Builders of robot arms want a hand that picks up objects made for people: tools, bottles, boxes with handles, small parts. A two-jaw gripper needs new jaws for each of them. We supply end effectors to these builders, and we need a right-handed, five-finger robotic hand that they can bolt to an arm and run from its supply.

Each finger must close on its own. The thumb must close too, and must swing between the side of the palm and a place opposite the fingers. The arm's controller needs to know the grip force of each driven motion, and where the fingers, thumb and palm touch the object.

The hand often holds an object for minutes, and it must not drop it when the power fails. Open fingers get knocked from behind against fixtures; such a knock must not break them. Work is indoors, dry, at 5 to 40 °C, with no washing down. No cable may hang outside except one plugged lead.

This is a premium product. Buyers pay for strength and touch in a small hand, but a builder's own fitter must be able to change a finger.

| Target or limit | Value |
|---|---|
| Yearly volume | 800 hands |
| Mass | 900 g at most |
| Arm face to fingertips, hand open | 220 mm at most |
| Palm width, thumb apart | 95 mm at most |
| Grip force at the pad | 28 N each finger, 30 N thumb |
| Load held at one fingertip or the thumb tip, square to the pad, power off | 80 N |
| Load hung in the four curled fingers | 150 N |
| Full closing or opening, empty | 1 s at most |
| Supply | 24 V DC, 96 W at most |
| Control | CAN, RS485 and Ethernet |
| Arm face to fit | ISO 9409-1-25-4-M4, its pin up to 2.5 mm proud |

**Design reasoning**

**1. What a fingertip asks of its knuckle**

I take a finger 32 mm from knuckle to middle joint and 46.6 mm from there to the tip. The middle joint follows the knuckle, so the pad moves about 89 mm per radian of knuckle when open and 91 mm when closed. A 28 N grip therefore needs 28 × 0.091 = 2.5 N m at the knuckle, and 80 N held needs 7.3 N m. The joints that carry this must fit in a finger about 16 mm wide.

**2. Six drives, all inside the hand**

Four fingers, the thumb's bend and its swing make six driven axes. Tendons from a forearm lose, because the hand ends at the arm's face. A geared motor on each knuckle loses too: a 12 mm motor with a 25:1 gearhead gives 4.2 mN m/A × 3 A × 25 × 0.8 = 0.25 N m, a tenth of the need.

So the motor turns a screw, and the screw pushes a crank. One 13.6 mm square actuator, with one push rod for the fingers and another for the thumb, serves all six axes. Four lie in the palm behind their fingers, one lies across the heel for the thumb's swing, and one sits inside the thumb.

**3. A screw that holds without power**

A ball screw would waste less, but it runs back under load and would need six brakes. I choose a hardened M4 × 0.7 lead screw in a phosphor bronze nut. It is about 30% efficient and locks itself down to a friction of 0.06.

- **Force:** 252 mN m × 0.3 × 2π / 0.7 mm = 680 N at 3 A.
- **At the finger:** the crank is 7 mm long, and its lever is shortest, 5.2 mm, at both ends of travel. 680 × 0.9 × 5.2 = 3.2 N m, or about 35 N at the pad before the links' friction.
- **Speed:** 55,000 rpm / 60 / 25 × 0.7 = 26 mm/s. A finger uses 9.5 mm of the 10 mm stroke, so it closes in 0.37 s plus acceleration.
- **Held load:** 80 × 91 / 5.2 = 1.4 kN in the rod. An F6-12M thrust bearing (2.2 kN static) takes it behind the screw, and a bronze washer takes the pull.
- **Nut:** nine turns stay engaged at full stroke, with 13 MPa on the thread in a 28 N grip.

The rear eye of each actuator is a 1000 N load cell, safe to 2500 N, so grip force is read in the load path itself. A magnet in the nut's key passes a Hall sensor and gives the position without homing.

**4. Coupling the middle joint by links**

A tendon round a pulley of 5 mm radius would carry 80 × 32.5 / 5 = 520 N and stretch. Two steel links cross from the palm side of the finger base to the back of the outer segment instead. They are loaded in compression, 820 N for the pair at the closed end. A 3 × 1 mm strip 32.8 mm long would buckle at about 480 N if hinged sideways. Pressed pins, with spacers between the links, hold both ends square, which raises that to about 1.9 kN against 410 N.

**5. A finger that folds when knocked**

The crank is not fixed to the finger. It is a separate drive link whose horn pushes on the end of the inner segment's web. A blow from behind lifts the web off the horn and the finger folds, so the screw feels no more than a spring's pull. A spring of 1.9 to 4.6 N pulls the finger back onto the horn and takes up the links' play. The drive link is 2 mm hardened spring steel, as its hub carries about 1.6 kN at 80 N on a curled tip.

**6. The thumb**

A push rod from the palm can't follow a thumb that swings 95° unless it runs along the swing axis, where the shaft lies. The bending actuator therefore lies inside the first segment, which is 55.5 mm long, and pushes the heel of the middle segment. Two link sets in series bend all three joints together. The lever is 9.2 mm at its shortest: 680 × 0.9 × 9.2 = 5.6 N m, about 45 N at the pad.

The swing has a lever of at least 4.4 mm, so 2.7 N m. A wave washer gives it enough friction to carry the thumb's weight without rattle.

**7. One frame for every thrust**

Each finger's actuator pushes its knuckle away from its own rear eye. One milled 7075-T6 frame joins the two, so covers carry none of it. A 3 mm dowel under each finger base takes the 1.4 kN at 200 MPa in shear. The covers are then plain mouldings, and the palm pad hides the screws of the finger bases. Fourteen studs hold that pad; 150 N along the palm shears them at 1.5 MPa.

**8. Wrist, wiring and touch**

The arm's four M4 screws hold a stainless flange ring. The hand drops into its 38 mm seat, and four radial M3 screws fix it, so it comes off the arm from outside. Pockets in the wrist base clear the M4 heads and the arm's pin.

One ten-contact socket at the back of the wrist carries supply and buses. Each actuator has its own driver board behind a 2 A fuse, and no two of that board's four sockets accept the same plug. Seventeen touch films lie under the pads: three on each finger, four on the thumb, one on the palm. The palm's measures only 54 × 14 mm, so touch elsewhere on the palm isn't read yet; a larger film or more of them must be drawn before release. The films' leads have slack at the joints that stretch them.

**Making, at 800 hands a year**

- Frames, finger bases, brackets and segment cores: milled. Die casting tools don't pay at this volume, and the frames need 7075's strength. Pockets open to one side with rounded corners.
- Links: cut from sheet or strip, with reamed holes.
- Screws, rods, pins, bushes: turned; the hard ones are ground.
- Covers, back shell and finger shells: PC-ABS mouldings with walls of 1.6 to 2 mm on the palm and 1.2° of draft outside.
- Pads and skins: pressed silicone, which stretches off its core.
- Bought: gear motors, load cells, bearings, dowels, films, socket and standard screws.

**Assembly and service**

1. Build and test the actuators, then build each finger and the thumb round its own.
2. Fit the wrist base, swing actuator, thumb base and the two black covers to the frame.
3. Hang the thumb on its shaft. Slide the fingers in from above, set them on their dowels, and fit two base screws and one eye pin each.
4. Add the main board, then the back shell, palm pad and flange.
5. To change a finger, pull off the pad, remove the back shell, unplug and remove the main board, and undo those three fasteners. The board must come off because the finger lifts 2.3 mm toward it to clear its dowel.

**Check against the brief**

- Volume: met; no process here needs more than 800 sets a year.
- Mass: estimated at 790 g (palm 370, its five actuators 165, fingers 112, thumb 141); to be weighed.
- Length: met, 195 mm. Palm width: met, about 85 mm over the pad.
- Grip: met by calculation, about 32 N at a finger after the links' friction, against 28 N, and about 45 N at the thumb before it, against 30 N.
- 80 N held without power: to be tested. Bearing and load cell have margin; the 2.5 mm knuckle pin is the piece to watch, and its bending under the hub's 1.6 kN must be worked out before release.
- 150 N hung: met by calculation; 38 N a finger, even at the middle joint 32 mm from the knuckle, puts about 230 N in each rod, within the load cell's 1000 N.
- Closing time: 0.38 s for the slowest axis before acceleration; to be tested.
- Supply: 24 V met. A 28 N squeeze heats a motor with about 2.4² × 2.8 = 16 W, so the controller must slow the digits before the sum passes 96 W; to be tested.
- Arm face: met, with four M4 on a 25 mm circle and a pocket up to 6.6 mm above the face for the 2.5 mm pin. Control: wired for all three buses; to be tested.
- Touch: not yet met on the palm, where the one film reads only 54 × 14 mm.
- Knocks from behind: the fingers fold, but how hard a blow they survive isn't shown; to be tested.
- 5 to 40 °C: not shown; the motors' heating at 40 °C has to be worked out, as it sets how often a full grip may repeat.
- Cost: not costed.

Trade-offs and open points:

- The motor's continuous 0.7 A gives only about 8 N at a finger pad. Stronger grips are built up briefly, then held by the screw.
- Near the open end of a level finger, palm down, its weight overcomes the spring at the actuator's pins. Their play and the screw's float, at least 0.06 mm, become about 1 mm at the pad.
- The thumb doesn't fold when knocked. Sideways, the open thumb takes about 28 N before its swing rod sees more than the drive's own 680 N. This stays open: the buyers must say whether the thumb gets knocked too, and if so its drive needs a piece that yields.
- The joints have no seals, and bush wear and spring life remain to be tested.

design.py (build123d, millimetres) builds the pieces and their assembly, and ends with product, the parts list, where each made piece names the folder of its shop programs. Its other words: bodies: what moves as one, the first standing still; joins: how the copies of a body hold; joints: a tree, each at 0 in the pose drawn; stops: copies that meet at the end of a range; loops: pins that close a linkage; couples: gears, screws, belts and cables; followers: pushed along until they touch; springs: their two ends; cables: drawn only; order: each copy with the way it comes from, and how far; show: about six seconds of the product at work; stands: false if it is held, hung or bolted down; mounted: what a wall, door or bench holds; part_of: the larger machine; carries: the load of its use; yearly: how many are made in a year; spec: the ratings, loads, sizes and flows of such a product; drives: what moves each axis; tools: tool points with their payload. Part 1 of 3:

FILE: design.py
"""Five-finger dexterous right hand: six linear servo actuators, twelve joints, seventeen tactile films."""

import math
from functools import cache
from itertools import accumulate

from build123d import *


# ---------------------------------------------------------------- fits
RUN = 0.03  # play of a pin or rod in its bore
TIGHT = 0.01  # of a press fit, and the play of a ground pin that doesn't turn
SIDE_PLAY = 0.1  # between the layers of a joint
DRAFT = 1.2
LEAD_IN = 0.3
CLEAR = {1.6: 1.8, 2: 2.2, 2.2: 2.4, 2.5: 2.7, 3: 3.4}  # clearance holes
PITCH = {1.6: 0.35, 2: 0.4, 2.5: 0.45, 3: 0.5, 4: 0.7}
SUNK_HEAD = {1.6: 3, 2: 4.48, 2.5: 5.6, 3: 5.6}  # countersunk heads: ISO 14581 for M1.6 and M3, ISO 10642 for M2 and M2.5

# ---------------------------------------------------------------- wrist
FLANGE_D, FLANGE_H, FLANGE_FLOOR = 45, 7.8, 1.5
FLANGE_BORE, ADAPTER_PCD, ADAPTER_HOLE, ADAPTER_PIN = 16, 25, 4.5, 4  # ISO 9409-1-25-4-M4: centring bore and pin hole H7, four M4
SPIGOT_D = 38
HEAD_POCKET_D, HEAD_POCKET_TOP = 9.5, 6.6  # over each M4 cap screw of the arm and its washer
PIN_POCKET_D = 4.5  # over the arm's pin, which stands up to 2.5 proud
NECK_D, FOOT_Z = 40, 12
RADIAL_Z, RADIAL_DEPTH = 4.3, 9
FOOT_SCREWS, FOOT_SCREW_Z = [(x, y) for x in (-7, 7) for y in (-3, 7.5)], 9.6  # their heads are sunk above those pockets
FOOT_DOWELS, FOOT_DOWEL_Z = [(0, -3), (0, 7.5)], 7.5
SOCKET_SHIELD = 7  # half width of the raised face that runs from the socket to the cover's foot
SOCKET_Z, SOCKET_THREAD, SOCKET_FLANGE, SOCKET_SEAT, SOCKET_PANEL = 18.5, 9, 11.5, 25.4, 2.6

# ---------------------------------------------------------------- palm skin
# rows: z, half width, y of the parting, y of the palm side, y of the back, corner sizes (x, y) on the palm side and on the back
PALM_ROWS = [
    (7, 26.5, 0, -23.5, 23.5, 25, 22, 25, 22),
    (9.5, 28.4, 0.5, -25, 25, 27, 24, 26, 23),
    (14, 30, 2, -25, 25, 28, 25, 27, 21),
    (19, 32.8, 4.5, -25, 25, 30, 26, 28, 19),
    (24, 35, 7, -24.5, 25, 31, 26, 28, 16),
    (32, 36.7, 11, -23.5, 26.3, 31, 24, 23, 14),
    (41, 38.3, 14, -20.5, 27.5, 30, 20, 17, 12),
    (50, 39.6, 15, -14.5, 27.5, 22, 13, 14, 11),
    (58, 40.4, 15, -10.3, 27.5, 11, 8, 14, 11),
    (65, 41, 15, -9.3, 27.5, 6.5, 6.5, 14, 11),
    (85, 41, 15, -9.3, 27.5, 6.5, 6.5, 14, 11),
    (109, 41, 15, -9.3, 27.5, 6.5, 6.5, 14, 11),
]
COVER_WALL = 1.6
COVER_FOOT = 8
PALM_FRONT, PALM_BACK, PARTING_Y = PALM_ROWS[-1][3], PALM_ROWS[-1][4], PALM_ROWS[-1][2]
COVER_TOP = [(46, 103.6), (-20, 104), (-22.5, 101.6), (-46, 99.6)]  # x, z
WEBS_X = (19.4, -0.4, -20.2)  # the webs between the fingers
WEB_TOP, FIN_TOP, FIN_FROM = 106.3, 108.7, 5
WEB_FLANK, WEB_BLEND = [(4.6, 103.4), (2, 104.5), (1.4, WEB_TOP)], 1.5  # half width, z: each web blends into the top edge
EDGE_RIBS, EDGE_RIB_FROM = [(38.2, 105), (-38.4, 102.2)], 2  # x, top: outside the index and the little finger
THUMB_WINDOW = [(12.3, 23), (50, 23), (50, 65), (29, 65, 4), (28.5, 52.4, 3), (13.3, 52.4, 1.5)]
WINDOW_BEVEL = (1.1, 0.7)  # wide, deep
WRAP_Y = -3.5  # the pad and the thumb's window end here on the palm's sides
SIDE_SCREW_Y = 0.5
SIDE_SCREWS = [(46, 38.6), (73, 40.6)]  # z, half width over the heads
SIDE_PAD_W, SIDE_PAD_TO = 4.4, 3.5  # the cover bears on the frame under them
# barbed studs all along the pad's edge snap into the cover; 15 kg along the palm shears them with 1.5 MPa
PAD_STUDS = [(32.5, 69), (32.5, 82), (32.5, 96), (19.3, 86), (14.5, 97.5), (-14.5, 97.5), (-18.5, 86), (-32.5, 96), (-32.5, 76), (-30, 57), (-17, 27.5), (-2, 27.5), (0, 38), (2, 62)]
STUD_D, STUD_L, BARB_D, BARB_H = 3, 3.2, 4, 0.5
ACCESS_D = 6  # driver holes under the pad
PAD_T = 1.7
PAD_EDGE = [(-48, 23), (5, 23, 11), (8.5, 65.5, 20), (48, 65.5), (48, 100), (-48, 100)]
PAD_CORNER_R = 2.5  # of its ends on the palm's sides
DOT_R, DOT_H = 0.95, 0.45
DOT_PITCH, DOT_ROW, DOT_TOP, DOT_ROWS = 3.2, 2.75, 91.7, 21
PALM_FILM, PALM_FILM_AT, FILM_SLOT = (54, 14, 0.4), (2.5, 74), (0, 82.5)
SHELL_PROUD, SHELL_WALL, SHELL_HEEL = 0.7, 2, 48
SHELL_FOOT = [(16.2, SHELL_HEEL), (16.5, 41, 30), (18.3, 34, 14), (22.3, 28.4, 5), (40, 27)]  # its lower edge (y, z)
SHELL_TOP = [(40, 107), (PARTING_Y, 98)]  # and its upper one, on which the knuckle cap sits
CAP_TOP, CAP_RIDGE = [(46, 104.4), (-30, 104.4), (-46, 101)], 105.3
CAP_TAB = (20, 24.8, 99.5)  # width, front, foot
SHELL_SCOOP = [(-17, 42, 12), (17, 42, 12), (21, 110), (-21, 110)]
SHELL_BOSSES = [(19, 94.5), (-18.7, 94.5), (18.3, 46.8), (-14.9, 44.5)]
WRIST_BOSSES = [(20.5, 20.2), (-20.5, 20.2)]
BOSS_D, BOSS_PILOT, BOSS_CORE, COVER_SCREW_L = 4.4, 1.9, 8.3, 22

# ---------------------------------------------------------------- palm frame
FRAME_FRONT, FRAME_LEDGE, FRAME_FLOOR, FRAME_SHELF, FRAME_BACK, FRAME_POSTS = -7, -4, -1.7, 4, 11.5, 16.5  # levels in y
FRAME_TOP, BAY_TOP, EAR_TOP = 98, 40.4, 40.1
FRAME_SIDE = [(22.5, FOOT_Z, 1), (25.5, 17), (31, 23, 6), (33.2, 31), (35.3, 42), (36.4, 51), (38, 62), (38.6, 70), (38.6, FRAME_TOP, 2)]
FRAME_FACE = [(21.5, FOOT_Z - 2), (29.5, 23), (32.5, 41), (33.5, 62), (35.3, 70), (35.3, FRAME_TOP + 2)]
FRAME_WINDOW = [(-16, 17.5, 3), (16, 17.5, 3), (16, 25.8), (22.6, 25.8, 3), (22.6, BAY_TOP, 3), (-16, BAY_TOP, 3)]
SWING_BAY = [(-27.2, 25.8, 1.6), (0, 25.8), (0, BAY_TOP), (-27.2, BAY_TOP, 1.6)]
BAY_W, EYE_BAY_W, EYE_NOTCH_TOP = 14.2, 9, 56
BOARD_POSTS, POST_D = [(19, 86), (-18.1, 86), (1.4, 45.5)], 3.9
BOARD_RESTS, REST_D = [(18.5, 56), (-15.5, 54), (-16.3, 66)], 2.2  # behind the board's sockets
COVER_SCREW_Y, COVER_SCREW_BORE = -3, 4.5  # heads of the covers' screws
CAP_SCREW_Y, CAP_SCREW_BORE = -1, 6  # heads of the thumb base's screws
FOOT_DEPTH, POST_DEPTH, SIDE_SCREW_DEPTH = 6, 5, 6
MAIN_BOARD, MAIN_BOARD_T = [(-31, 50.5, 2), (-3, 50.5, 1), (-3, 42, 2), (6, 42, 2), (6, 50.5, 1), (31, 50.5, 2), (31, 90, 2), (-31, 90, 2)], 1.2
# the main board's sockets: x, z, and the way that the lead leaves, in degrees from +z toward -x
ACTUATOR_PLUGS = {"index": (26, 54.2, 180), "middle": (15, 54.2, 180), "ring": (-8.8, 54.2, 180), "little": (-23, 54.2, 180),
                  "thumb bend": (27.3, 63, 270), "thumb swing": (-27.3, 62, 90)}
LEAD_SWERVE = {"middle": -3.6}  # in x: this lead passes beside a boss of the back shell
TOUCH_PLUGS = {"index": (26.5, 86.3, 0), "middle": (9.5, 86.3, 0), "ring": (-9.5, 86.3, 0), "little": (-26, 86.3, 0), "thumb": (27.3, 71, 270), "palm": (0, 86.3, 0)}
POWER_PLUG, BUS_PLUG = (-26.6, 73, 90), (1.3, 55, 180)

# ---------------------------------------------------------------- actuator, along z from its rear eye
CASE_W, CASE_R, TIE = 13.6, 1, 5.2  # square section, its corners, its screws
BALL_D, BALL_W, EYE_BORE, EYE_D, EYE_W = 5.4, 3, 3, 7.4, 2.4
EYE_HEAD_D, EYE_HEAD_H, EYE_SHANK, EYE_THREAD, EYE_RELIEF_D, EYE_RELIEF_W, EYE_PIN_L = 5, 1.6, 9.8, 2.5, 1.9, 1.1, 13.9  # the hardened pin that the eye hangs on
EYE_SEAT, EYE_TAPPED = EYE_SHANK + 1, EYE_PIN_L + 0.6
SLOT_W, SLOT_DEPTH = 1, 0.9  # for a screwdriver
CELL_D, CELL_FROM, CELL_FLANGE = 8, 4.4, 5.4
CASE_FROM, CASE_TO, CASE_WALL, CASE_PORT = 7, 32, 1.2, 6.5
NOTCH_W, NOTCH_H, TIE_DEPTH = 5, 1.2, 4.5
MOTOR_D, MOTOR_L, GEARHEAD_L = 12, 22, 8
TONGUE_W, TONGUE_D, TONGUE_L, TONGUE_SLOT, TONGUE_PLAY = 1.5, 4, 1.8, 2, 0.1
BEARING_BORE, BEARING_D, BEARING_W, RACE_T = 6, 12, 4.5, 1.4  # thrust ball bearing F6-12M, 2.2 kN static: it takes the grip, and 1.4 kN when a tip bears 8 kg
RACE_PILOT = 0.7  # its housing race stands so deep in the case, and centres the nose on it
BEARING_FROM = CASE_TO - RACE_PILOT
MOTOR_FRONT = BEARING_FROM - CASE_WALL
WASHER_T, END_FLOAT = 0.5, 0.03  # a bronze washer, picked to leave this float, takes the pull
NOSE_BLOCK, NOSE_D, NOSE_TO, NOSE_CORNERS = 38.4, 9.6, 53.2, 18.4
COLLAR_D, COLLAR_T, SCREW_D, SCREW_TO, RELIEF_D, RELIEF_W = 11, 0.9, 4, 54, 3, 1.5
NUT_D, NUT_L, ROD_D, ROD_TAPPED = 7.6, 4, 5.5, SCREW_TO + 1  # over nine turns of the screw are still in the nut at full stroke: 13 MPa at a full grip
STROKE, LEAD = 10, PITCH[SCREW_D]
NUT_FROM = BEARING_FROM + BEARING_W + COLLAR_T + END_FLOAT + WASHER_T  # the nut stops on the washer
NOSE_WALL = NOSE_TO - NUT_FROM - NUT_L - STROKE  # and on the nose's end wall
MAGNET_D, MAGNET_L, MAGNET_FOOT, KEY_D, GLUE_GAP = 2, 2.5, 2.5, 2.8, 0.05  # the magnet sits in the nut's bronze key
GUIDE_W, GUIDE_SPARE = KEY_D + 2 * RUN, 0.2
MAGNET_Z = NUT_FROM + NUT_L / 2
FINGER_ROD_PIN, THUMB_ROD_PIN = 64.3, 57.8  # the pin in the rod's end, with the rod drawn in
CLEVIS_WEB, CLEVIS_DEPTH = 3.6, 7  # below that pin: a web ties the clevis's back, its palm side is deeper for the drive link's hub
DRIVER_BOARD, DRIVER_FROM = (13, 41.5, 0.8), 8.5
HALL_PLUG, CELL_PLUG, LEAD_PLUG, MOTOR_PLUG = (1.2, 11.2), (2, 16.8), (-1.8, 22.9), (-0.8, 28.9)  # x, z of the driver board's sockets
# A slotted brushless motor for 24 V, of 2.8 ohms, drives the hardened M4 x 0.7 screw through two stages of 5:1.
# Screw, bearing and all pins are packed with MoS2 grease: the screw's yield is that at a friction of 0.125, and it locks itself down to 0.06.
MOTOR_RPM, TORQUE_PER_AMP, PEAK_AMPS, RATED_AMPS = 55000, 4.2, 3, 0.7  # mN m an ampere; the driver's limit; what the motor bears for long
GEAR_RATIO, GEAR_YIELD, SCREW_YIELD, PIN_YIELD = 25, 0.8, 0.3, 0.9
ROD_SPEED = MOTOR_RPM / 60 / GEAR_RATIO * LEAD  # 26 mm/s
ROD_PER_AMP = TORQUE_PER_AMP * GEAR_RATIO * GEAR_YIELD * SCREW_YIELD * math.tau / LEAD  # 680 N at the limit: 32 N or more at each pad

# ---------------------------------------------------------------- fingers: x across, y toward the back, z along; points are (y, z) from the knuckle
FINGERS = {"index": (29.5, 116.5, 2, 0), "middle": (9.5, 116.5, 0, 55), "ring": (-10.5, 116, -3, 75), "little": (-30, 112.5, -6, 84.5)}  # knuckle x, z, splay, bend
FINGER_RANGE = 85
PIP = (-1.5, 32)  # the middle joint
ANCHOR = (-4.5, -4.5)  # the coupling links' pin in the base
LEVER = (3.8, -4.4)  # and in the distal core, from the middle joint
CRANK = (5.2, -4.7)  # the drive link's pin
HORN_H, HORN_BACK, HORN_ROOT = 2, 8.9, 7  # its horn pushes on the end of the proximal segment's web; struck from behind, a finger folds away from it
HORN_WAY = 7  # the notch in that web
FINGER_EYE = (5.5, -69.3)  # the actuator's rear eye
HOOK_HOLE, HOOK_HOLE_D, HOOK_EAR_R = (2.6, 4.8), 1, 1.5  # the spring hangs in an ear of the drive link, behind the knuckle
HOOK_EAR_ROOT = (1, 3.2, 0.5)  # y, z, radius of the hollow in which the spring of a folded finger lies
# outside, wire, coils, free length between the hooks, initial tension; with 1.9 to 4.6 N it holds the finger on the horn and takes up the links' play
FINGER_SPRING = (3.7, 0.45, 37.75, 17.4, 1.3)
PIN_D, BUSH_D = 2.5, 3.5
PIN_SEAT, PIN_BORE = PIN_D - 2 * TIGHT, PIN_D + RUN  # a dowel is pressed into the one and runs in the other
PIVOT_BORE = PIN_BORE + 2 * TIGHT  # a pivot bush closes by its interference as it is pressed in
LUG_R, EYE_R, BUSHED_EYE_R = 3.1, 2.2, 2.5
DRIVE_T, LINK_T, LINK_W = 2, 1, 3
LINK_GAP, HOOK_GAP = 3.9, 0.6  # spacers hold the coupling links apart, and the spring's hook between them
HOOK_SPACER_L = (LINK_GAP - HOOK_GAP) / 2
DRIVE_BUSH_L = LINK_GAP + 2 * LINK_T
FORK_GAP = DRIVE_BUSH_L + 2 * SIDE_PLAY
FORK_W, FINGER_W = 10.1, 14
CHANNEL_W = FORK_W + 2 * SIDE_PLAY
BUSH_L = (FORK_W - FORK_GAP) / 2
BASE_FRONT, BASE_END, BASE_SLOT, BASE_SCREWS = -4.7, -37.5, -10, (-23, -29.5)
BASE_DOWEL_Z, BASE_DOWEL_D, BASE_DOWEL_L = -34.5, 3, 5  # it takes the actuator's thrust back to the palm frame
BASE_TAIL = -1.8  # the back of its thin end, under the actuator
KNUCKLE_R, PROXIMAL_BACK, PROXIMAL_WEB, PROXIMAL_END, BACK_R = 8.8, 9, 1.5, 27.3, 3
SEAT_LEAN = 11  # the proximal segment's palm side tapers
PAD_MODULE, PAD_MODULE_FROM = (12.6, 19, 0.8), 5.5
FLANK_T, FLANK_BACK, PAD_WINDOW = 0.9, 5.6, 4.3
PAD_BELLY = [(-12, 1.2), (5, 1.5), (15, 3.2), (24, 2.9), (33, 1.2)]  # along the seat, thickness
FLANK_RIBS = [(5.5 + 2.9 * k, length) for k, length in enumerate((4.5, 8, 9, 9, 8.5, 8, 7.5))]  # z, length
# rows of the distal segment from the middle joint, as the palm's
DISTAL_ROWS = [
    (-3, 7.1, -0.8, -4.2, 9.7, 3, 3, 3.5, 3.5),
    (6, 7.1, -0.3, -3.6, 9.5, 3, 3, 3.5, 3.5),
    (21, 7.1, 1.3, -1.8, 8.8, 3, 2.8, 3.5, 3.5),
    (25, 7.1, 1.4, -2.4, 8.3, 3, 3, 3.5, 3.5),
    (32, 7.1, 0.3, -4.3, 6.1, 3, 3, 3.5, 3.5),
    (40, 7, -1.8, -6.6, 3.3, 3, 3, 3.5, 3.5),
    (43, 6.7, -2.5, -7.2, 2.2, 3, 3, 3.5, 3.5),
    (45.4, 5.5, -2.7, -6.3, 0.9, 3, 3, 3, 3),
    (46.6, 3.4, -2.7, -4.7, -0.7, 1.8, 1.8, 1.8, 1.8),
]
DISTAL_BASE = [(-12, 5), (-0.6, 4.9), (3.5, 3.4), (14, -4.5)]  # where its shell and skin begin
DISTAL_SEAM = [(-0.4, -8), (0.1, 4.8), (1.9, 19.5, 6), (5.5, 24), (30, 28)]  # between them
CORE_BACK, CORE_SLOT = 6.4, 5.5
CORE_BLADE = [(CORE_BACK, 21.5), (-0.3, 42.3), (-4.4, 41), (0.4, 22), (-1.2, 5.5)]
TAIL_W, TAIL_X = 1.8, 4.1  # the films' flat leads run between the crank's pin and the cheek
TAIL_LOOP = [(20.5, 92.5), (23, 95.5), (22.3, 99), (18.5, 100.3)]  # (y, z) in the palm: 7 mm of slack, of which a closing knuckle takes 5
TAIL_BOW, TAIL_SPARE = [(-5.8, 15), (-3, 26.5)], 1  # behind the pad module the tip's lead bows by what the opening middle joint takes, and so much more
TIP_FILM, END_FILM = (8, 15, 0.4), (8, 3.6, 0.4)

# ---------------------------------------------------------------- thumb: the same directions as a finger's
SWING_AT, SWING_OUT, SWING_RANGE = (26.5, -20), 10, 95
THUMB_REACH, THUMB_Z = 13, 31.5  # base pivot from the swing axis
THUMB_LEAN, THUMB_RANGE = 48, (-29, 5)
BRACKET_Z, BRACKET_H, BRACKET_GAP, BRACKET_W, HUB_R = 33.1, 12.4, 5.7, 13.6, 3.8
# A wave washer presses the bracket on a bronze one with about 200 N: their 150 N mm of friction hold the thumb's weight, and each swing ends the same way round
SWING_WASHER, WAVE_GAP = (3.2, 7, 0.5), 0.7
SWING_CRANK = (-5.6, -3.6)  # x, y from the swing axis
SWING_EYE = (-29.3, 9)
SHAFT_D, SHAFT_HEAD_D, SHAFT_HEAD_H = 3, 4.4, 3.8
SET_SCREW_D, SET_SCREW_L = 1.6, 2.5  # it holds the shaft
CRANK_EYE_R, CRANK_THREAD, CRANK_SCREW_L, CRANK_THREAD_L = 2.5, 3, 11.6, 3  # the crank's pin screws in until its tip seats
WRAPPED_D, WRAPPED_L = 4.5, 3  # wrapped composite bush 3 x 4.5 x 3
BASE_LUG_T, BASE_WEB = 3.2, (23, 32, -10.3)  # the thumb base's web: x from, x to, front
ROD_GROOVE, PIN_WAY_D = (2.6, 6), 3.2  # in the web for the swing actuator's rod, in the lug for its pin
LEAD_WAY_D, LEAD_WAY_FROM, LEAD_WAY_DEPTH = 6.5, 20, 19  # from the fork to the gap between the ears; the thumb's two leads pass with their plugs on
THUMB_BASE_SCREWS = [(27.5, 27.8), (27.5, 38.4)]
# the first segment, from its base pivot
FIRST_L, THUMB_W, THUMB_ROOM = 55.5, 20.8, 13.8
THUMB_EYE = (6, 0)  # the actuator's eye
EYE_DOWEL_L, DOWEL_POCKET_W = 18, 4.4  # the eye's pin carries the long links too, and ends in a pocket of each frame half
DOWEL_POCKET_FLOOR = EYE_DOWEL_L / 2 + SIDE_PLAY
SHORT_ANCHOR = (-12.5, 53.5)  # the short links' pin
FIRST_BACK, FIRST_PALM, FIRST_BACK_R, FIRST_PALM_R = 15.3, -17.5, 5, 3
FIRST_PAD = [(FIRST_PALM, 48), (FIRST_PALM, 10.5)]  # the ends of its palm side
FIRST_SCREWS = [(-12.5, 18), (-12.5, 40)]
CORNER_HOLE, CORNER_HOLE_D, CORNER_HOLE_FLOOR = (12.9, 3.2), 1.5, 8  # in the front half
FIRST_HOLLOW = [(11.3, 66), (11, 56, 6), (6.5, 47.3, 7), (-3, 46.3, 7), (-9.2, 50.5, 4), (-9.4, 66)]  # takes the middle segment's cheek
THUMB_LINK_T, THUMB_LINK_W = 1.5, 3.6
CHEEK_IN = THUMB_ROOM / 2 + THUMB_LINK_T + 2 * SIDE_PLAY
FIRST_HOLLOW_FLOOR, LINK_WAY_FLOOR = CHEEK_IN - SIDE_PLAY, CHEEK_IN + SIDE_PLAY
FIRST_ROWS = [(0, 12, 0, -18.8, 15.9, 4.3, 4.3, 7, 7), (18, 12, 0, -19.1, 16.6, 4.3, 4.3, 7.5, 7.5), (34, 12, 0, -19.1, 16.6, 4.3, 4.3, 7.5, 7.5),
              (49, 12, 0, -18.7, 16.2, 4.3, 4.3, 7, 7), (63, 12, 0, -18.4, 14.2, 4.3, 4.3, 6, 6)]
FIRST_BAND = [(-22, 12), (-13, 9, 9), (-4.5, 3.6, 9), (2, 2.6, 12), (9.7, 4.5, 12), (20, 11), (20, 60), (12.6, 59.5), (11.5, 52, 9), (3, 43.6, 12), (-9, 44.6, 14), (-22, 48.5)]
FIRST_PANEL = [(-24, -2), (-5, -2), (-1.2, 17, 40), (-1, 33, 12), (-10, 40.5, 14), (-24, 44)]
FIRST_FILM = (12, 20, 0.4)
ROOT_LOOP = [(-5.1, 7.5), (-8.5, 9.4), (-10.4, 12.1), (-7.6, 17.2), (-3.9, 19.2)]  # 6 mm of slack in the actuator's lead, of which the opening base joint takes 5
MIDDLE_LOOP = [(-15.7, 48.6), (-11.8, 46.6), (-7.8, 48), (-9.6, 52.6)]  # slack in the films' lead, which the opening middle joint takes
# the middle segment, upright from its pivot
MIDDLE_END, LONG_LEVER, HEEL = (3.5, 26.5), (-4.5, 6.5), (9.4, 2.2)  # end joint, long links' pin, actuator's pin
MIDDLE_BACK, MIDDLE_PALM, MIDDLE_ROOM, MIDDLE_R, HEEL_W, SLEEVE_T = 16.8, [(-8.2, 15.4), (-3.4, 25.8)], 10.4, 2, 13.6, 1.1
MIDDLE_SCREWS = [(13.4, 9.3), (-2.8, 19.2)]
MIDDLE_BAND = [(-13, 19), (-8.6, 14.6), (1, 4.2, 6), (22, 5.4), (22, 17.8), (11, 18.7, 8), (2, 24, 8), (-9, 27.8)]
END_LOOP = [(-5.3, 22.2), (-4, 23.4), (-1.6, 23.3), (-0.6, 24.9)]  # slack in the tip's lead, which the opening end joint takes
# the tip, upright from the end joint
TIP_LEVER, TIP_HUB_W, TIP_W = (8.5, -9), 6, 9.2
THUMB_SPRING = (6, 0.7, 14, 10.5, 3)  # with half loops, from the long links' pin to the tip's: with 4.2 to 10.5 N it takes up the links' play
HOOK_SLOT_W, HOOK_SLOT_END = 2, -5  # in the tip's lever
TIP_BLADE = [(7, 5), (0.2, 25.5), (-5.6, 24.5), (-5.8, 5.5)]
TIP_ROWS = [(-2, 10, 3, -7, 15.6, 4, 4, 5, 5), (2, 10, 3, -7.2, 14.6, 4, 4, 5, 5), (17, 9.3, -0.5, -9, 8.2, 4, 4, 5, 5), (24, 8.7, -2, -9.6, 5.2, 4, 4, 5, 5),
            (27.5, 7.7, -2, -8.3, 3.7, 4, 4, 4.5, 4.5), (29.6, 6, -1.5, -5.5, 2.6, 3.5, 3.5, 3.5, 3.5), (30.6, 3.6, -0.8, -2.8, 1.2, 1.8, 1.8, 1.8, 1.8)]
TIP_BASE = [(-14, 6.3), (-2, 6.2, 8), (3, 4.3), (9, -0.4, 6), (20, -0.9)]
THUMB_PIN_D, THUMB_PIN_AF, THUMB_PIN_HEAD, THUMB_PIN_THREAD, THUMB_PIN_TAPPED = 3, 4, 0.9, 1.6, 4.6
THUMB_BUSH_D, THUMB_BUSH_L = 4, FIRST_HOLLOW_FLOOR - THUMB_ROOM / 2

UP = (Align.CENTER, Align.CENTER, Align.MIN)
DOWN = (Align.CENTER, Align.CENTER, Align.MAX)


# ---------------------------------------------------------------- plane geometry and linkages
def turned(point, angle, shift=(0, 0)):
    c, s = math.cos(math.radians(angle)), math.sin(math.radians(angle))
    return (point[0] * c - point[1] * s + shift[0], point[0] * s + point[1] * c + shift[1])


def bearing(a, b):
    """The direction from a to b, in degrees from the second axis."""
    return math.degrees(math.atan2(a[0] - b[0], b[1] - a[1]))


def follow(pivot, lever, anchor, length, way=1):
    """The angle of a lever on that pivot whose pin a link holds at length from the anchor."""
    span, arm = math.dist(pivot, anchor), math.hypot(*lever)
    opening = math.degrees(math.acos((span ** 2 + arm ** 2 - length ** 2) / (2 * span * arm)))
    return (bearing(pivot, anchor) + way * opening - bearing((0, 0), lever) + 180) % 360 - 180


def pose(point, angle=0, across=0):
    return Pos(across, *point) * Rot(angle, 0, 0)


def aimed(a, b, across=0):
    return pose(a, bearing(a, b), across)


def across(point, start):
    """The place of a pin or bush that lies along x from start."""
    return Pos(start, *point) * Rot(0, 90, 0)


def side(x):
    return Plane.YZ.offset(x)


def level(y):
    """The plane with (x, z) coordinates at y; it faces the palm side."""
    return Plane.XZ.offset(-y)


# ---------------------------------------------------------------- outlines
def rounded(corners, grow=0):
    """A face through corners (a, b) or (a, b, radius), anticlockwise, moved outward by grow."""
    points, ends, edges = [Vector(c[:2]) for c in corners], [], []
    for k, corner in enumerate(corners):
        come, go = (points[k] - points[k - 1]).normalized(), (points[(k + 1) % len(points)] - points[k]).normalized()
        bend = math.atan2(come.cross(go).Z, come.dot(go))
        tip = points[k] + (come + go).normalized().cross(Vector(0, 0, 1)) * grow / math.cos(bend / 2)
        leg = (corner[2] + grow * math.copysign(1, bend)) * abs(math.tan(bend / 2)) if len(corner) > 2 else 0
        ends.append((tip - come * leg, tip + go * leg, come))
    for k, (start, end, come) in enumerate(ends):
        edges.append(Edge.make_line(ends[k - 1][1], start))
        if start != end:
            edges.append(Edge.make_tangent_arc(start, come, end))
    return Face(Wire(edges))


def belt(wheels):
    """A face whose edge runs anticlockwise round circles (a, b, radius); a negative radius is hollow, none is a corner."""
    wheels, runs, edges = [(Vector(w[:2]), w[2] if len(w) > 2 else 0) for w in wheels], [], []
    for (a, ra), (b, rb) in zip(wheels, wheels[1:] + wheels[:1]):
        way = (b - a).normalized().rotate(Axis.Z, math.degrees(math.asin((ra - rb) / (b - a).length)))
        out = way.cross(Vector(0, 0, 1))
        runs.append((a + out * ra, b + out * rb, way))
    for k, (start, end, _) in enumerate(runs):
        if runs[k - 1][1] != start:
            edges.append(Edge.make_tangent_arc(runs[k - 1][1], runs[k - 1][2], start))
        edges.append(Edge.make_line(start, end))
    return Face(Wire(edges))


def mirrored(half):
    """A whole outline from its right half."""
    return half + [(-c[0], *c[1:]) for c in reversed(half)]


def slab(face, plane, depth):
    return Solid.extrude(plane * face, plane.z_dir * depth)


def through(face, width=100):
    """A side outline (y, z), drawn through along x."""
    return slab(face, side(-width / 2), width)


def drafted(corners, y0, y1, grow=0, angle=DRAFT):
    """An outline (x, z) at y0 that narrows toward y1."""
    loss = abs(y1 - y0) * math.tan(math.radians(angle))
    return Solid.make_loft([(level(y) * rounded(corners, g)).outer_wire() for y, g in ((y0, grow), (y1, grow - loss))], ruled=True)


# ---------------------------------------------------------------- lofted skins
def section(z, half, mid, front, back, fx, fy, bx, by, draft):
    """A cross-section that is widest at y = mid, with an oval corner to each face."""
    edges = []
    for face, rx, ry in ((front, fx, fy), (back, bx, by)):
        depth, way = abs(face - mid), math.copysign(1, face - mid)
        lean = depth * math.tan(math.radians(draft))
        rx, ry = min(rx, 0.92 * (half - lean)), min(ry, 0.92 * depth)
        corner = [(half - rx + 1.026 * rx * math.cos(a), depth - ry + 1.026 * ry * math.sin(a)) for a in (math.pi / 8, math.pi / 4, 3 * math.pi / 8)]
        quarter = [(half, 0), (half, 0.5 * (depth - ry)), (half, depth - ry), *corner, (half - rx, depth), (0.75 * (half - rx), depth)]
        quarter = [(x - lean * y / depth, y) for x, y in quarter]
        poles = quarter + [(0, depth)] + [(-x, y) for x, y in reversed(quarter)]
        edges.append(Edge.make_bspline([(x, mid + way * y, z) for x, y in poles], [0] * 3 + list(range(15)) + [14] * 3, 3))
    return Wire(edges)


def even(rows, count):
    """Rows at even steps, on curves that pass through the given rows without overshooting."""
    steps = [math.hypot(b[0] - a[0], max(abs(b[i] - a[i]) for i in (1, 3, 4))) for a, b in zip(rows, rows[1:])]
    rates = [[(v - u) / h for u, v in zip(a, b)] for a, b, h in zip(rows, rows[1:], steps)]
    slopes = [rates[0], *([2 * p * q / (p + q) if p * q > 0 else 0 for p, q in zip(a, b)] for a, b in zip(rates, rates[1:])), rates[-1]]
    marks, out = [0, *accumulate(steps)], []
    for i in range(count):
        s = marks[-1] * i / (count - 1)
        k = max(j for j in range(len(steps)) if marks[j] <= s)
        t, h = (s - marks[k]) / steps[k], steps[k]
        out.append([(1 + 2 * t) * (1 - t) ** 2 * a + t * (1 - t) ** 2 * h * p + t * t * (3 - 2 * t) * b + t * t * (t - 1) * h * q
                    for a, b, p, q in zip(rows[k], rows[k + 1], slopes[k], slopes[k + 1])])
    return out


def skin(rows, count, grow=0, shift=0, draft=DRAFT):
    """A smooth solid along z. grow thickens it all round, shift moves its widest line in y."""
    rows, wires = even(rows, count), []
    for k, (z, half, mid, front, back, *corners) in enumerate(rows):
        below, above = rows[max(k - 1, 0)], rows[min(k + 1, count - 1)]
        step = [grow * math.hypot(1, (above[i] - below[i]) / (above[0] - below[0])) for i in (1, 3, 4)]
        wires.append(section(z, half + step[0], mid + shift, front - step[1], back + step[2], *(r + grow for r in corners), draft))
    return Solid.make_loft(wires)


def palm_hit(body, x, z):
    """The point and the normal of the body's palm side at (x, z)."""
    return min(body.find_intersection_points(Axis((x, -100, z), (0, 1, 0))), key=lambda hit: hit[0].Y)


def dotted(body, spots):
    """The body with a raised dot on its palm side at each (x, z)."""
    dots = []
    for x, z in spots:
        point, normal = palm_hit(body, x, z)
        dots.append(Solid.make_sphere(DOT_R, Plane(point - normal * (DOT_R - DOT_H), x_dir=-normal, z_dir=normal.cross(Vector(0, 0, 1)))))
    return body.fuse(*dots)


def staggered(first, rows, row, columns, pitch):
    """Rows of dots about x = 0, every second one a dot shorter."""
    return [((i - (columns - 1 - k % 2) / 2) * pitch, first + k * row) for k in range(rows) for i in range(columns - k % 2)]


def between(a, b, share):
    return [u + (v - u) * share for u, v in zip(a, b)]


def film_on(a, b, along=0.5):
    """The place of a film on the edge from a to b of an anticlockwise side outline."""
    return pose(between(a, b, along), bearing(a, b) - 90)


def sunk_hole(thread, depth):
    """A clearance hole with the countersink of that screw, down from z = 0."""
    head, bore = SUNK_HEAD[thread] / 2, CLEAR[thread] / 2
    return Solid.revolve(Plane.XZ * rounded([(0, -depth), (bore, -depth), (bore, bore - head), (head, 0), (head, 0.8), (0, 0.8)]), 360, Axis.Z)


def driver_slot(top):
    return Pos(0, 0, top - SLOT_DEPTH) * Solid.make_box(SLOT_W + RUN, 10, 2, Plane(origin=(-(SLOT_W + RUN) / 2, -5, 0)))


def lathe(profile):
    """A solid of revolution about z from an anticlockwise half section (r, z)."""
    return Solid.revolve(Plane.XZ * rounded(profile), 360, Axis.Z)


# ---------------------------------------------------------------- sizes that follow from the linkages
LINK_L = math.dist(ANCHOR, turned(LEVER, 0, PIP))
MIDDLE_AT = turned((0, FIRST_L), -THUMB_LEAN)
THUMB_EYE_AT = turned(THUMB_EYE, -THUMB_LEAN)
DOWEL_POCKET = [turned(THUMB_EYE, -bend) for bend in THUMB_RANGE]
SHORT_ANCHOR_AT = turned(SHORT_ANCHOR, -THUMB_LEAN)
TIP_AT = turned(MIDDLE_END, 0, MIDDLE_AT)
LONG_LINK_L = math.dist(THUMB_EYE_AT, turned(LONG_LEVER, 0, MIDDLE_AT))
SHORT_LINK_L = math.dist(SHORT_ANCHOR_AT, turned(TIP_LEVER, 0, TIP_AT))
KNUCKLES = [Pos(x, 0, z) * Rot(0, splay, 0) for x, z, splay, _ in FINGERS.values()]
SWING = Pos(*SWING_AT, 0) * Rot(0, 0, -90 - SWING_OUT)
CRANK_AT = turned(SWING_CRANK, -90 - SWING_OUT, SWING_AT)
LUG_LOW, LUG_HIGH = BRACKET_Z - BRACKET_H / 2 - SWING_WASHER[2] - BASE_LUG_T, BRACKET_Z + BRACKET_H / 2 + WAVE_GAP + BASE_LUG_T
SET_SCREW_PLACE = Pos(SWING_AT[0], SWING_AT[1] - (SHAFT_D - RUN) / 2 - SET_SCREW_L, LUG_HIGH - BASE_LUG_T / 2) * Rot(90, 0, 0)
SEAT = Rot(-SEAT_LEAN, 0, 0) * Pos(0, -KNUCKLE_R, 0)  # the proximal segment's palm side


def distal_angle(bend):
    """The distal segment's angle to the palm, as the coupling links set it."""
    return (follow(turned(PIP, bend), LEVER, ANCHOR, LINK_L) + 90) % 360 - 90


def along_finger(finger, x, z):
    """A point of a finger's bay as (x, z) in the palm."""
    knuckle_x, knuckle_z, splay, _ = finger
    return turned((x, z), -splay, (knuckle_x, knuckle_z))


def bay(finger, width, start, radius=0):
    ends = [(*along_finger(finger, x, start), radius)[:3 if radius else 2] for x in (-width / 2, width / 2)]
    return ends + [along_finger(finger, x, 0) for x in (width / 2, -width / 2)]


BASE_SCREW_SPOTS = [along_finger(f, 0, z) for f in FINGERS.values() for z in BASE_SCREWS]
BASE_DOWEL_SPOTS = [along_finger(f, 0, BASE_DOWEL_Z) for f in FINGERS.values()]
ADAPTER_SPOTS, ADAPTER_PIN_AT = [turned((ADAPTER_PCD / 2, 0), 45 + 90 * k) for k in range(4)], (ADAPTER_PCD / 2, 0)
EYE_SPOTS = [along_finger(f, 0, FINGER_EYE[1]) for f in FINGERS.values()]
SIDE_SCREW_PLACES = [Pos(way * half, SIDE_SCREW_Y, z) * Rot(0, 90 * way, 0) for z, half in SIDE_SCREWS for way in (1, -1)]
RADIAL_PLACES = [Rot(0, 0, a) * Pos(FLANGE_D / 2 - 0.2, 0, RADIAL_Z) * Rot(0, 90, 0) for a in (0, 90, 180, 270)]


# ================================================================ wrist and palm
def flange_profile():
    outer, seat = FLANGE_D / 2, SPIGOT_D / 2
    return [(FLANGE_BORE / 2, 0), (outer - 0.5, 0), (outer, 0.5), (outer, FLANGE_H), (seat + LEAD_IN, FLANGE_H), (seat, FLANGE_H - LEAD_IN),
            (seat, FLANGE_FLOOR), (FLANGE_BORE / 2, FLANGE_FLOOR)]


def make_wrist_flange():
    with BuildPart() as flange:
        with BuildSketch(Plane.XZ):
            Polygon(*flange_profile(), align=None)
        revolve(axis=Axis.Z)
        with Locations(*ADAPTER_SPOTS):
            Hole(ADAPTER_HOLE / 2)
        with Locations(ADAPTER_PIN_AT):
            Hole(ADAPTER_PIN / 2)
        add([place * sunk_hole(3, 4.5) for place in RADIAL_PLACES], mode=Mode.SUBTRACT)
    return flange.part


def wrist_base_profile():
    seat, foot = (SPIGOT_D - RUN) / 2, FLANGE_FLOOR + 0.2
    return [(0, foot), (seat - 0.5, foot), (seat, foot + 0.5), (seat, FLANGE_H), (NECK_D / 2, FLANGE_H), (NECK_D / 2, FOOT_Z), (0, FOOT_Z)]


def make_wrist_base():
    with BuildPart() as base:
        with BuildSketch(Plane.XZ):
            Polygon(*wrist_base_profile(), align=None)
        revolve(axis=Axis.Z)
        with Locations(*ADAPTER_SPOTS):
            Cylinder(HEAD_POCKET_D / 2, HEAD_POCKET_TOP, align=UP, mode=Mode.SUBTRACT)
        with Locations(ADAPTER_PIN_AT):
            Cylinder(PIN_POCKET_D / 2, HEAD_POCKET_TOP, align=UP, mode=Mode.SUBTRACT)
        with Locations(*[Pos(x, y) * Rot(180, 0, 0) for x, y in FOOT_SCREWS]):
            CounterBoreHole(CLEAR[3] / 2, CAP_SCREW_BORE / 2, FOOT_SCREW_Z)
        with Locations(*FOOT_DOWELS):
            Hole(PIN_BORE / 2)
        with Locations(*RADIAL_PLACES):
            Hole(1.5, depth=RADIAL_DEPTH)
    return base.part


def make_palm_frame():
    fingers, fork = FINGERS.values(), (BALL_W + SIDE_PLAY) / 2
    # the swing actuator's eye lies in a fork, with room above it for its pin
    notches = [[(-40, low), (-20, low), (-20, high), (-40, high)] for low, high in ((BRACKET_Z - fork, BRACKET_Z + fork), (EAR_TOP, EYE_NOTCH_TOP))]
    with BuildPart() as frame:
        with BuildSketch(level(FRAME_BACK)):
            add(rounded(mirrored(FRAME_SIDE)))
        extrude(amount=FRAME_BACK - FRAME_FRONT)
        with BuildSketch(level(FRAME_LEDGE)):  # the edge steps back from the cover's round corners
            Rectangle(100, 220)
            add(rounded(mirrored(FRAME_FACE)), mode=Mode.SUBTRACT)
            add(rounded([(18.5, LUG_LOW - RUN, 2.2), (50, LUG_LOW - RUN), (50, LUG_HIGH + RUN), (18.5, LUG_HIGH + RUN, 2.2)]))  # seat of the thumb base
        extrude(amount=FRAME_LEDGE - FRAME_FRONT, mode=Mode.SUBTRACT)
        floors = {FRAME_FRONT: [FRAME_WINDOW],
                  BASE_FRONT: [SWING_BAY] + [bay(f, FORK_W + 0.06, BASE_END - 2.2, 2.2) for f in fingers],
                  FRAME_FLOOR: [bay(f, BAY_W, FINGER_EYE[1] + 3, 2.2) for f in fingers],
                  FRAME_SHELF: notches + [bay(f, EYE_BAY_W, FINGER_EYE[1] - 4.6, 4) for f in fingers]}
        for y, pockets in floors.items():
            with BuildSketch(level(y)):
                add([rounded(pocket) for pocket in pockets])
            extrude(amount=y - FRAME_BACK, mode=Mode.SUBTRACT)
        with BuildSketch(level(FRAME_POSTS)):
            with Locations(*BOARD_POSTS):
                Circle(POST_D / 2)
            with Locations(*BOARD_RESTS):
                Circle(REST_D / 2)
        extrude(amount=FRAME_POSTS - FRAME_BACK)
        with Locations(*[Pos(x, FRAME_POSTS, z) * Rot(-90, 0, 0) for x, z in BOARD_POSTS]):
            Hole(1, depth=POST_DEPTH)
        with Locations(level(FRAME_FRONT)):
            with Locations(*EYE_SPOTS):
                Hole(EYE_THREAD / 2)
            with Locations(*SHELL_BOSSES, *WRIST_BOSSES):
                CounterBoreHole(CLEAR[2.2] / 2, COVER_SCREW_BORE / 2, COVER_SCREW_Y - FRAME_FRONT)
            with Locations(*BASE_SCREW_SPOTS):
                add(sunk_hole(2.5, 3), mode=Mode.SUBTRACT)
            with Locations(*BASE_DOWEL_SPOTS):
                Hole((BASE_DOWEL_D + 2 * TIGHT) / 2)
        with Locations(*[Pos(x, FRAME_BACK, z) * Rot(-90, 0, 0) for x, z in THUMB_BASE_SCREWS]):
            CounterBoreHole(CLEAR[3] / 2, CAP_SCREW_BORE / 2, FRAME_BACK - CAP_SCREW_Y)
        with Locations(*[Pos(x, y, FOOT_Z) * Rot(180, 0, 0) for x, y in FOOT_SCREWS]):
            Hole(1.5, depth=FOOT_DEPTH)
        with Locations(*[Pos(x, y, FOOT_Z) * Rot(180, 0, 0) for x, y in FOOT_DOWELS]):
            Hole(PIN_SEAT / 2, depth=FOOT_DEPTH)
        with Locations(*[Pos(x, FRAME_SHELF, z) * Rot(-90, 0, 0) for x, z in EYE_SPOTS]):
            Hole(EYE_BORE / 2, depth=EYE_SEAT - BALL_W)
        with Locations((*SWING_EYE, EAR_TOP)):
            Hole(EYE_BORE / 2, depth=EYE_SEAT)
            Hole(EYE_THREAD / 2, depth=EYE_TAPPED)
        with Locations(*SIDE_SCREW_PLACES):
            Hole(0.8, depth=SIDE_SCREW_DEPTH)
    return frame.part


def make_thumb_base():
    (x0, x1, front), (sx, sy), gap = BASE_WEB, SWING_AT, LUG_HIGH - LUG_LOW - 2 * BASE_LUG_T
    with BuildPart() as base:
        with BuildSketch(Plane.XY.offset(LUG_LOW)):
            add(belt([(x1, FRAME_LEDGE), (x0, FRAME_LEDGE), (x0 - 4.2, FRAME_FRONT + 3.9, -4.2), (17.5, -9.3, 2), (17.5, -16, 2), (sx, sy, 4), (x1, front)]))
        extrude(amount=LUG_HIGH - LUG_LOW)
        with Locations((sx, sy, LUG_LOW + BASE_LUG_T)):  # the bracket and the actuator's rod lie between the lugs
            Box(40, 2 * (front - sy), gap, align=UP, mode=Mode.SUBTRACT)
        with Locations((x0 - 10, sy, LUG_LOW + BASE_LUG_T)):
            Box(20, 40, gap, align=UP, mode=Mode.SUBTRACT)
        with Locations((sx, front, BRACKET_Z)):
            Box(40, 2 * ROD_GROOVE[0], ROD_GROOVE[1], mode=Mode.SUBTRACT)
        with Locations((sx, sy, LUG_HIGH)):
            Hole(SHAFT_D / 2)
        with Locations(SET_SCREW_PLACE):
            Hole(SET_SCREW_D / 2, depth=SET_SCREW_L + 0.5)
        with Locations((*CRANK_AT, LUG_HIGH)):  # way in for the crank pin
            Hole(PIN_WAY_D / 2, depth=BASE_LUG_T)
        with Locations(*[Pos(x, FRAME_LEDGE, z) * Rot(-90, 0, 0) for x, z in THUMB_BASE_SCREWS]):
            Hole(1.5, depth=FRAME_LEDGE - front)
    return base.part


@cache
def palm_skin(grow, shift):
    return skin(PALM_ROWS, 28, grow, shift)


@cache
def palm_side(way):
    """All that lies on the palm's side (-1) or the back's (1) of the covers' parting."""
    line = [(row[2], row[0]) for row in PALM_ROWS[:8]]
    corners = [(0, -30), *line, (PARTING_Y, 150), (80 * way, 150), (80 * way, -30)]
    return through(rounded(corners[::-way]), 180)


def cover_outline(top):
    return [(-46, COVER_FOOT), (46, COVER_FOOT), *top]


def neck_opening():
    """The covers close round the wrist base."""
    return Solid.make_cylinder(NECK_D / 2 + 0.2, 8, Plane.XY.offset(COVER_FOOT - 5))


def fin(x):
    """Each web between the fingers rises toward the back."""
    blade = drafted([(x - 1.2, WEB_TOP - 1), (x + 1.2, WEB_TOP - 1), (x + 1, FIN_TOP + 1), (x - 1, FIN_TOP + 1)], PARTING_Y + 3, FIN_FROM - 1)
    return blade & through(rounded([(FIN_FROM, WEB_TOP - 2), (PARTING_Y + 4, WEB_TOP - 2), (PARTING_Y + 4, FIN_TOP + 0.2), (PARTING_Y - 3, FIN_TOP, 3), (FIN_FROM, WEB_TOP - 0.8)]))


def web(x):
    (foot, low), (knee, high), (top, _) = WEB_FLANK
    half = [(foot, low - 2), (foot, low), (knee, high, WEB_BLEND), (top, WEB_TOP)]
    other = half if x > WEBS_X[-1] else [(top - 0.3, low - 2), (top - 0.3, WEB_TOP)]  # the little finger stands lower and closer
    return drafted([(x + u, *rest) for u, *rest in half] + [(x - u, *rest) for u, *rest in other[::-1]], PARTING_Y + 3, -12)

def window_bevel():
    """The cutter that breaks the edge of the thumb's window on the palm side."""
    (wide, deep), face, sections = WINDOW_BEVEL, palm_skin(0, 2), []
    edge = rounded([*THUMB_WINDOW[3:], THUMB_WINDOW[0], *THUMB_WINDOW[1:3]]).outer_wire()
    edge = Wire([e for e in edge.edges() if e.center().X < 30 and e.center().Y > THUMB_WINDOW[0][1] + 1])
    for k in range(61):
        at, out = edge @ (k / 60), (edge % (k / 60)).cross(Vector(0, 0, 1))
        low, high = (palm_hit(face, *tuple(at + out * step)[:2])[0] + Vector(0, sink, 0) for step, sink in ((0, deep), (wide, 0)))
        low, high = low + (low - high) * 0.4, high + (high - low) * 0.4
        sections.append(Wire.make_polygon([low, high, low - Vector(0, 5, 0)]))
    return Solid.make_loft(sections)


def side_pad(z):
    band = drafted([(-46, z - SIDE_PAD_W / 2), (46, z - SIDE_PAD_W / 2), (46, z + SIDE_PAD_W / 2), (-46, z + SIDE_PAD_W / 2)], FRAME_FRONT - 1, SIDE_PAD_TO)
    return band - drafted(mirrored(FRAME_SIDE), SIDE_PAD_TO + 1, FRAME_FRONT - 2, grow=0.2)


@cache
def palm_cover_forms():
    """The palm cover's outside and the room within it."""
    with BuildPart() as outside:
        add(drafted(cover_outline(COVER_TOP), PARTING_Y + 3, -28))
        add([web(x) for x in WEBS_X])
        add([drafted([(x - 1.7, top - 3), (x + 1.7, top - 3), (x + 0.7, top), (x - 0.7, top)], PARTING_Y + 3, EDGE_RIB_FROM) for x, top in EDGE_RIBS])
        add([fin(x) for x in WEBS_X])
        add(palm_skin(0, 2), mode=Mode.INTERSECT)
        with Locations((*CRANK_AT, LUG_HIGH)):  # way in for the crank's pin
            Cylinder(PIN_WAY_D / 2 + 0.1, 20, align=UP, mode=Mode.SUBTRACT)
        add(drafted(THUMB_WINDOW, -30, WRAP_Y, grow=0.3), mode=Mode.SUBTRACT)
        add(window_bevel(), mode=Mode.SUBTRACT)
        with Locations(Pos(PALM_FILM_AT[0], PALM_FRONT, PALM_FILM_AT[1])):
            Box(PALM_FILM[0] + 1, 2 * PALM_FILM[2], PALM_FILM[1] + 1, mode=Mode.SUBTRACT)
        with BuildSketch(level(FRAME_FRONT)):  # ways in for the driver, and out for the film's lead
            add([belt([(*along_finger(f, 0, z), ACCESS_D / 2) for z in BASE_SCREWS]) for f in FINGERS.values()])
            with Locations(*SHELL_BOSSES[:2], SHELL_BOSSES[3]):
                Circle(ACCESS_D / 2 - 0.6)
            with Locations(FILM_SLOT):
                SlotOverall(5, 3)
        extrude(amount=14, taper=-DRAFT, mode=Mode.SUBTRACT)
        with Locations(*[level(0) * Pos(x, z) for x, z in PAD_STUDS]):
            Cylinder(STUD_D / 2 + 0.02, 30, align=UP, mode=Mode.SUBTRACT)
    with BuildPart() as room:
        add(drafted(cover_outline(COVER_TOP), PARTING_Y + 5, -28, grow=-COVER_WALL))
        add(palm_skin(-COVER_WALL, 3), mode=Mode.INTERSECT)
        add(neck_opening())
        add([side_pad(z) for z, _ in SIDE_SCREWS], mode=Mode.SUBTRACT)
        for finger in FINGERS.values():  # the fingers and their actuators slide in from above
            add(drafted(bay(finger, BAY_W, -22), PARTING_Y + 5, BASE_FRONT - 0.5, grow=0.4))
    return outside.part, room.part


def palm_cover_moulding():
    outside, room = palm_cover_forms()
    return (outside - room) & palm_side(-1)


def make_palm_cover():
    with BuildPart() as cover:
        add(palm_cover_moulding())
        with Locations(*SIDE_SCREW_PLACES):
            add(sunk_hole(1.6, 3), mode=Mode.SUBTRACT)
    return cover.part


def screw_bosses(spots):
    """Bosses that stand on the frame's back, cored for thread-forming screws."""
    lean = math.tan(math.radians(0.6))
    boss = lathe([(BOSS_PILOT / 2, 0), (BOSS_D / 2, 0), (BOSS_D / 2 + 16 * lean, 16), (0, 16), (0, BOSS_CORE), (BOSS_PILOT / 2 - BOSS_CORE * lean, BOSS_CORE)])
    return [Pos(x, FRAME_BACK, z) * Rot(-90, 0, 0) * boss for x, z in spots]


def shell_zone():
    """What the back shell takes of the hand's back."""
    return through(rounded([(PARTING_Y, SHELL_HEEL + 0.03), *SHELL_FOOT, *SHELL_TOP]), 140)


@cache
def wrist_cover_forms():
    socket = Pos(0, SOCKET_SEAT, SOCKET_Z) * Rot(-90, 0, 0)
    with BuildPart() as outside:
        add(drafted(cover_outline([(46, 56), (-46, 56)]), -3, 28, grow=0.1))
        add(palm_skin(0, -2), mode=Mode.INTERSECT)
        add(through(rounded([(0, SHELL_HEEL + 0.4), *SHELL_FOOT, (40, 70), (0, 70)], SIDE_PLAY)), mode=Mode.SUBTRACT)
        for y, grow, foot in ((SOCKET_SEAT, 0, 0.6), (SOCKET_SEAT - SOCKET_PANEL - 0.5, 1.5, 0.5)):
            with BuildSketch(level(y)):
                add(belt([(-SOCKET_SHIELD - grow, COVER_FOOT + foot), (SOCKET_SHIELD + grow, COVER_FOOT + foot), (0, SOCKET_Z, SOCKET_FLANGE / 2 + 0.8 + grow)]))
        loft(ruled=True)
    with BuildPart() as room:
        add(drafted(cover_outline([(46, 60), (-46, 60)]), -5, 28, grow=-COVER_WALL))
        add(palm_skin(-COVER_WALL, -3), mode=Mode.INTERSECT)
        add(neck_opening())
        add(screw_bosses(WRIST_BOSSES), mode=Mode.SUBTRACT)
        with Locations(socket * Pos(0, 0, -SOCKET_PANEL)):  # flat for the socket's nut
            Cylinder(SOCKET_FLANGE / 2 + 1.2, 2, align=UP, mode=Mode.SUBTRACT)
            Cylinder(SOCKET_FLANGE / 2 + 1, 2, align=DOWN)
            Cylinder(SOCKET_THREAD / 2 + 0.1, SOCKET_PANEL + 1, align=UP)
    return outside.part, room.part


def make_wrist_cover():
    outside, room = wrist_cover_forms()
    with BuildPart() as cover:
        add(outside)
        add(room, mode=Mode.SUBTRACT)
        add(palm_side(1), mode=Mode.INTERSECT)
    return cover.part


@cache
def back_shell_forms():
    with BuildPart() as outside:
        add(palm_skin(SHELL_PROUD, -1))
        add(drafted(SHELL_SCOOP, PALM_BACK + SHELL_PROUD + 0.2, PALM_BACK + 0.1, grow=2, angle=72), mode=Mode.SUBTRACT)
    with BuildPart() as room:
        add(palm_skin(SHELL_PROUD - SHELL_WALL, -2))
        add(screw_bosses(SHELL_BOSSES), mode=Mode.SUBTRACT)
    return outside.part, room.part


def make_back_shell():
    outside, room = back_shell_forms()
    with BuildPart() as shell:
        add(outside)
        add(room, mode=Mode.SUBTRACT)
        add(shell_zone(), mode=Mode.INTERSECT)
        add([boss - shell_zone() for boss in screw_bosses(SHELL_BOSSES)])
    return shell.part


def cap_tab():
    """It locates the cap inside the shell."""
    width, front, foot = CAP_TAB
    return drafted([(-width / 2, foot), (width / 2, foot), (width / 2, CAP_TOP[0][1] - 1), (-width / 2, CAP_TOP[0][1] - 1)], front, PALM_BACK + SHELL_PROUD - SHELL_WALL - 0.05)


@cache
def knuckle_cap_forms():
    outline, top = [(-46, 90), (46, 90), *CAP_TOP], CAP_TOP[0][1]
    with BuildPart() as outside:
        add(drafted(outline, PARTING_Y - 1, 29))
        add([drafted([(x - 1.6, top - 1), (x + 1.6, top - 1), (x + 0.8, CAP_RIDGE), (x - 0.8, CAP_RIDGE)], PARTING_Y - 1, 29) for x in WEBS_X])
        add(palm_skin(0, -2), mode=Mode.INTERSECT)
        add(through(rounded([*SHELL_TOP[::-1], (40, 115), (PARTING_Y - 2, 115), (PARTING_Y - 2, SHELL_TOP[1][1] - 0.1)])), mode=Mode.INTERSECT)
        add(cap_tab())
    with BuildPart() as room:
        add(drafted(outline, PARTING_Y - 3, 29, grow=-COVER_WALL))
        add(palm_skin(-COVER_WALL, -3), mode=Mode.INTERSECT)
        add(cap_tab(), mode=Mode.SUBTRACT)
    return outside.part, room.part


def make_knuckle_cap():
    outside, room = knuckle_cap_forms()
    with BuildPart() as cap:
        add(outside)
        add(room, mode=Mode.SUBTRACT)
        add(palm_side(1), mode=Mode.INTERSECT)
    return cap.part


def pad_corner(way, z, up):
    """What rounds the pad's upper (1) or lower (-1) corner on one side of the palm."""
    r = PAD_CORNER_R
    corners = [(WRAP_Y + 2, z - up * 2 * r), (WRAP_Y + 2, z + up), (WRAP_Y - 1.6 * r, z + up), (WRAP_Y - 1.6 * r, z + up * 0.3), (WRAP_Y - 0.1, z - up * 0.1, r), (WRAP_Y + 0.3, z - up * 2 * r)]
    return slab(rounded(corners[::up]), side(way * 25), way * 21)


@cache
def palm_pad_forms():
    field, spots = rounded(PAD_EDGE, -5), []
    for k in range(DOT_ROWS):
        z = DOT_TOP - k * DOT_ROW
        reach = min(38.5, 25 + z / 5)
        spots += [(x, z) for i in range(-13, 13) if abs(x := (i + k % 2 / 2) * DOT_PITCH) < reach and field.is_inside((x, z))]
    with BuildPart() as outside:
        add(palm_skin(PAD_T, 2))
        add(slab(rounded(PAD_EDGE), level(WRAP_Y + 1), 30), mode=Mode.INTERSECT)
    stud = lathe([(0, -STUD_L), (STUD_D / 2, -STUD_L), (STUD_D / 2, 0), (BARB_D / 2, 0), (BARB_D / 2, 0.15), (STUD_D / 2, BARB_H), (0, BARB_H)])
    inside = palm_skin(-COVER_WALL, 3)
    studs = [Pos(x, max(palm_hit(inside, *turned((BARB_D / 2, 0), a, (x, z)))[0].Y for a in range(0, 360, 90)), z) * Rot(-90, 0, 0) * stud for x, z in PAD_STUDS]
    corners = [pad_corner(way, z, up) for way, z, up in ((1, PAD_EDGE[4][1], 1), (-1, PAD_EDGE[4][1], 1), (1, PAD_EDGE[3][1], -1), (-1, PAD_EDGE[0][1], -1))]
    return dotted(outside.part.solid(), spots), palm_skin(0, 2).fuse(*corners), studs


def make_palm_pad():
    outside, room, studs = palm_pad_forms()
    with BuildPart() as pad:
        add(outside)
        add(room, mode=Mode.SUBTRACT)
        split(bisect_by=level(WRAP_Y), keep=Keep.TOP)
        add(studs)
    return pad.part


def make_main_board():
    with BuildPart() as board:
        with BuildSketch():
            add(rounded([(-c[0], *c[1:]) for c in reversed(MAIN_BOARD)]))
            with Locations(*[(-x, z) for x, z in BOARD_POSTS]):
                Circle(CLEAR[2] / 2, mode=Mode.SUBTRACT)
        extrude(amount=MAIN_BOARD_T)
    return board.part


# ================================================================ linear servo actuator
TIES = [(x, y) for x in (TIE, -TIE) for y in (TIE, -TIE)]


def make_actuator_case():
    with BuildPart() as case:
        with BuildSketch(Plane.XY.offset(CASE_FROM)):
            RectangleRounded(CASE_W, CASE_W, CASE_R)
        extrude(amount=CASE_TO - CASE_FROM)
        with Locations(Pos(0, 0, CASE_FROM) * Rot(180, 0, 0)):
            CounterBoreHole(CASE_PORT / 2, MOTOR_D / 2, MOTOR_FRONT - CASE_FROM)
        with Locations((0, 0, CASE_TO)):
            Hole(BEARING_D / 2, depth=RACE_PILOT)
        with Locations((0, CASE_W / 2, CASE_FROM)):  # way out for the leads of motor and load cell
            Box(NOTCH_W, 4, 2 * NOTCH_H, mode=Mode.SUBTRACT)
        with Locations(*[Pos(x, y, CASE_FROM) * Rot(180, 0, 0) for x, y in TIES], *[Pos(x, y, CASE_TO) for x, y in TIES]):
            Hole(0.8, depth=TIE_DEPTH)
    return case.part


def nose_profile():
    bore, seat, tube = NUT_D / 2, BEARING_D / 2, NOSE_D / 2
    return [(ROD_D / 2, NOSE_TO), (ROD_D / 2, NOSE_TO - NOSE_WALL), (bore, NOSE_TO - NOSE_WALL), (bore, NUT_FROM), (seat, NUT_FROM),
            (seat, CASE_TO + LEAD_IN), (seat + LEAD_IN, CASE_TO), (NOSE_CORNERS / 2, CASE_TO), (NOSE_CORNERS / 2, NOSE_BLOCK), (tube, NOSE_BLOCK),
            (tube, NOSE_TO - 0.6), (tube - 0.6, NOSE_TO)]
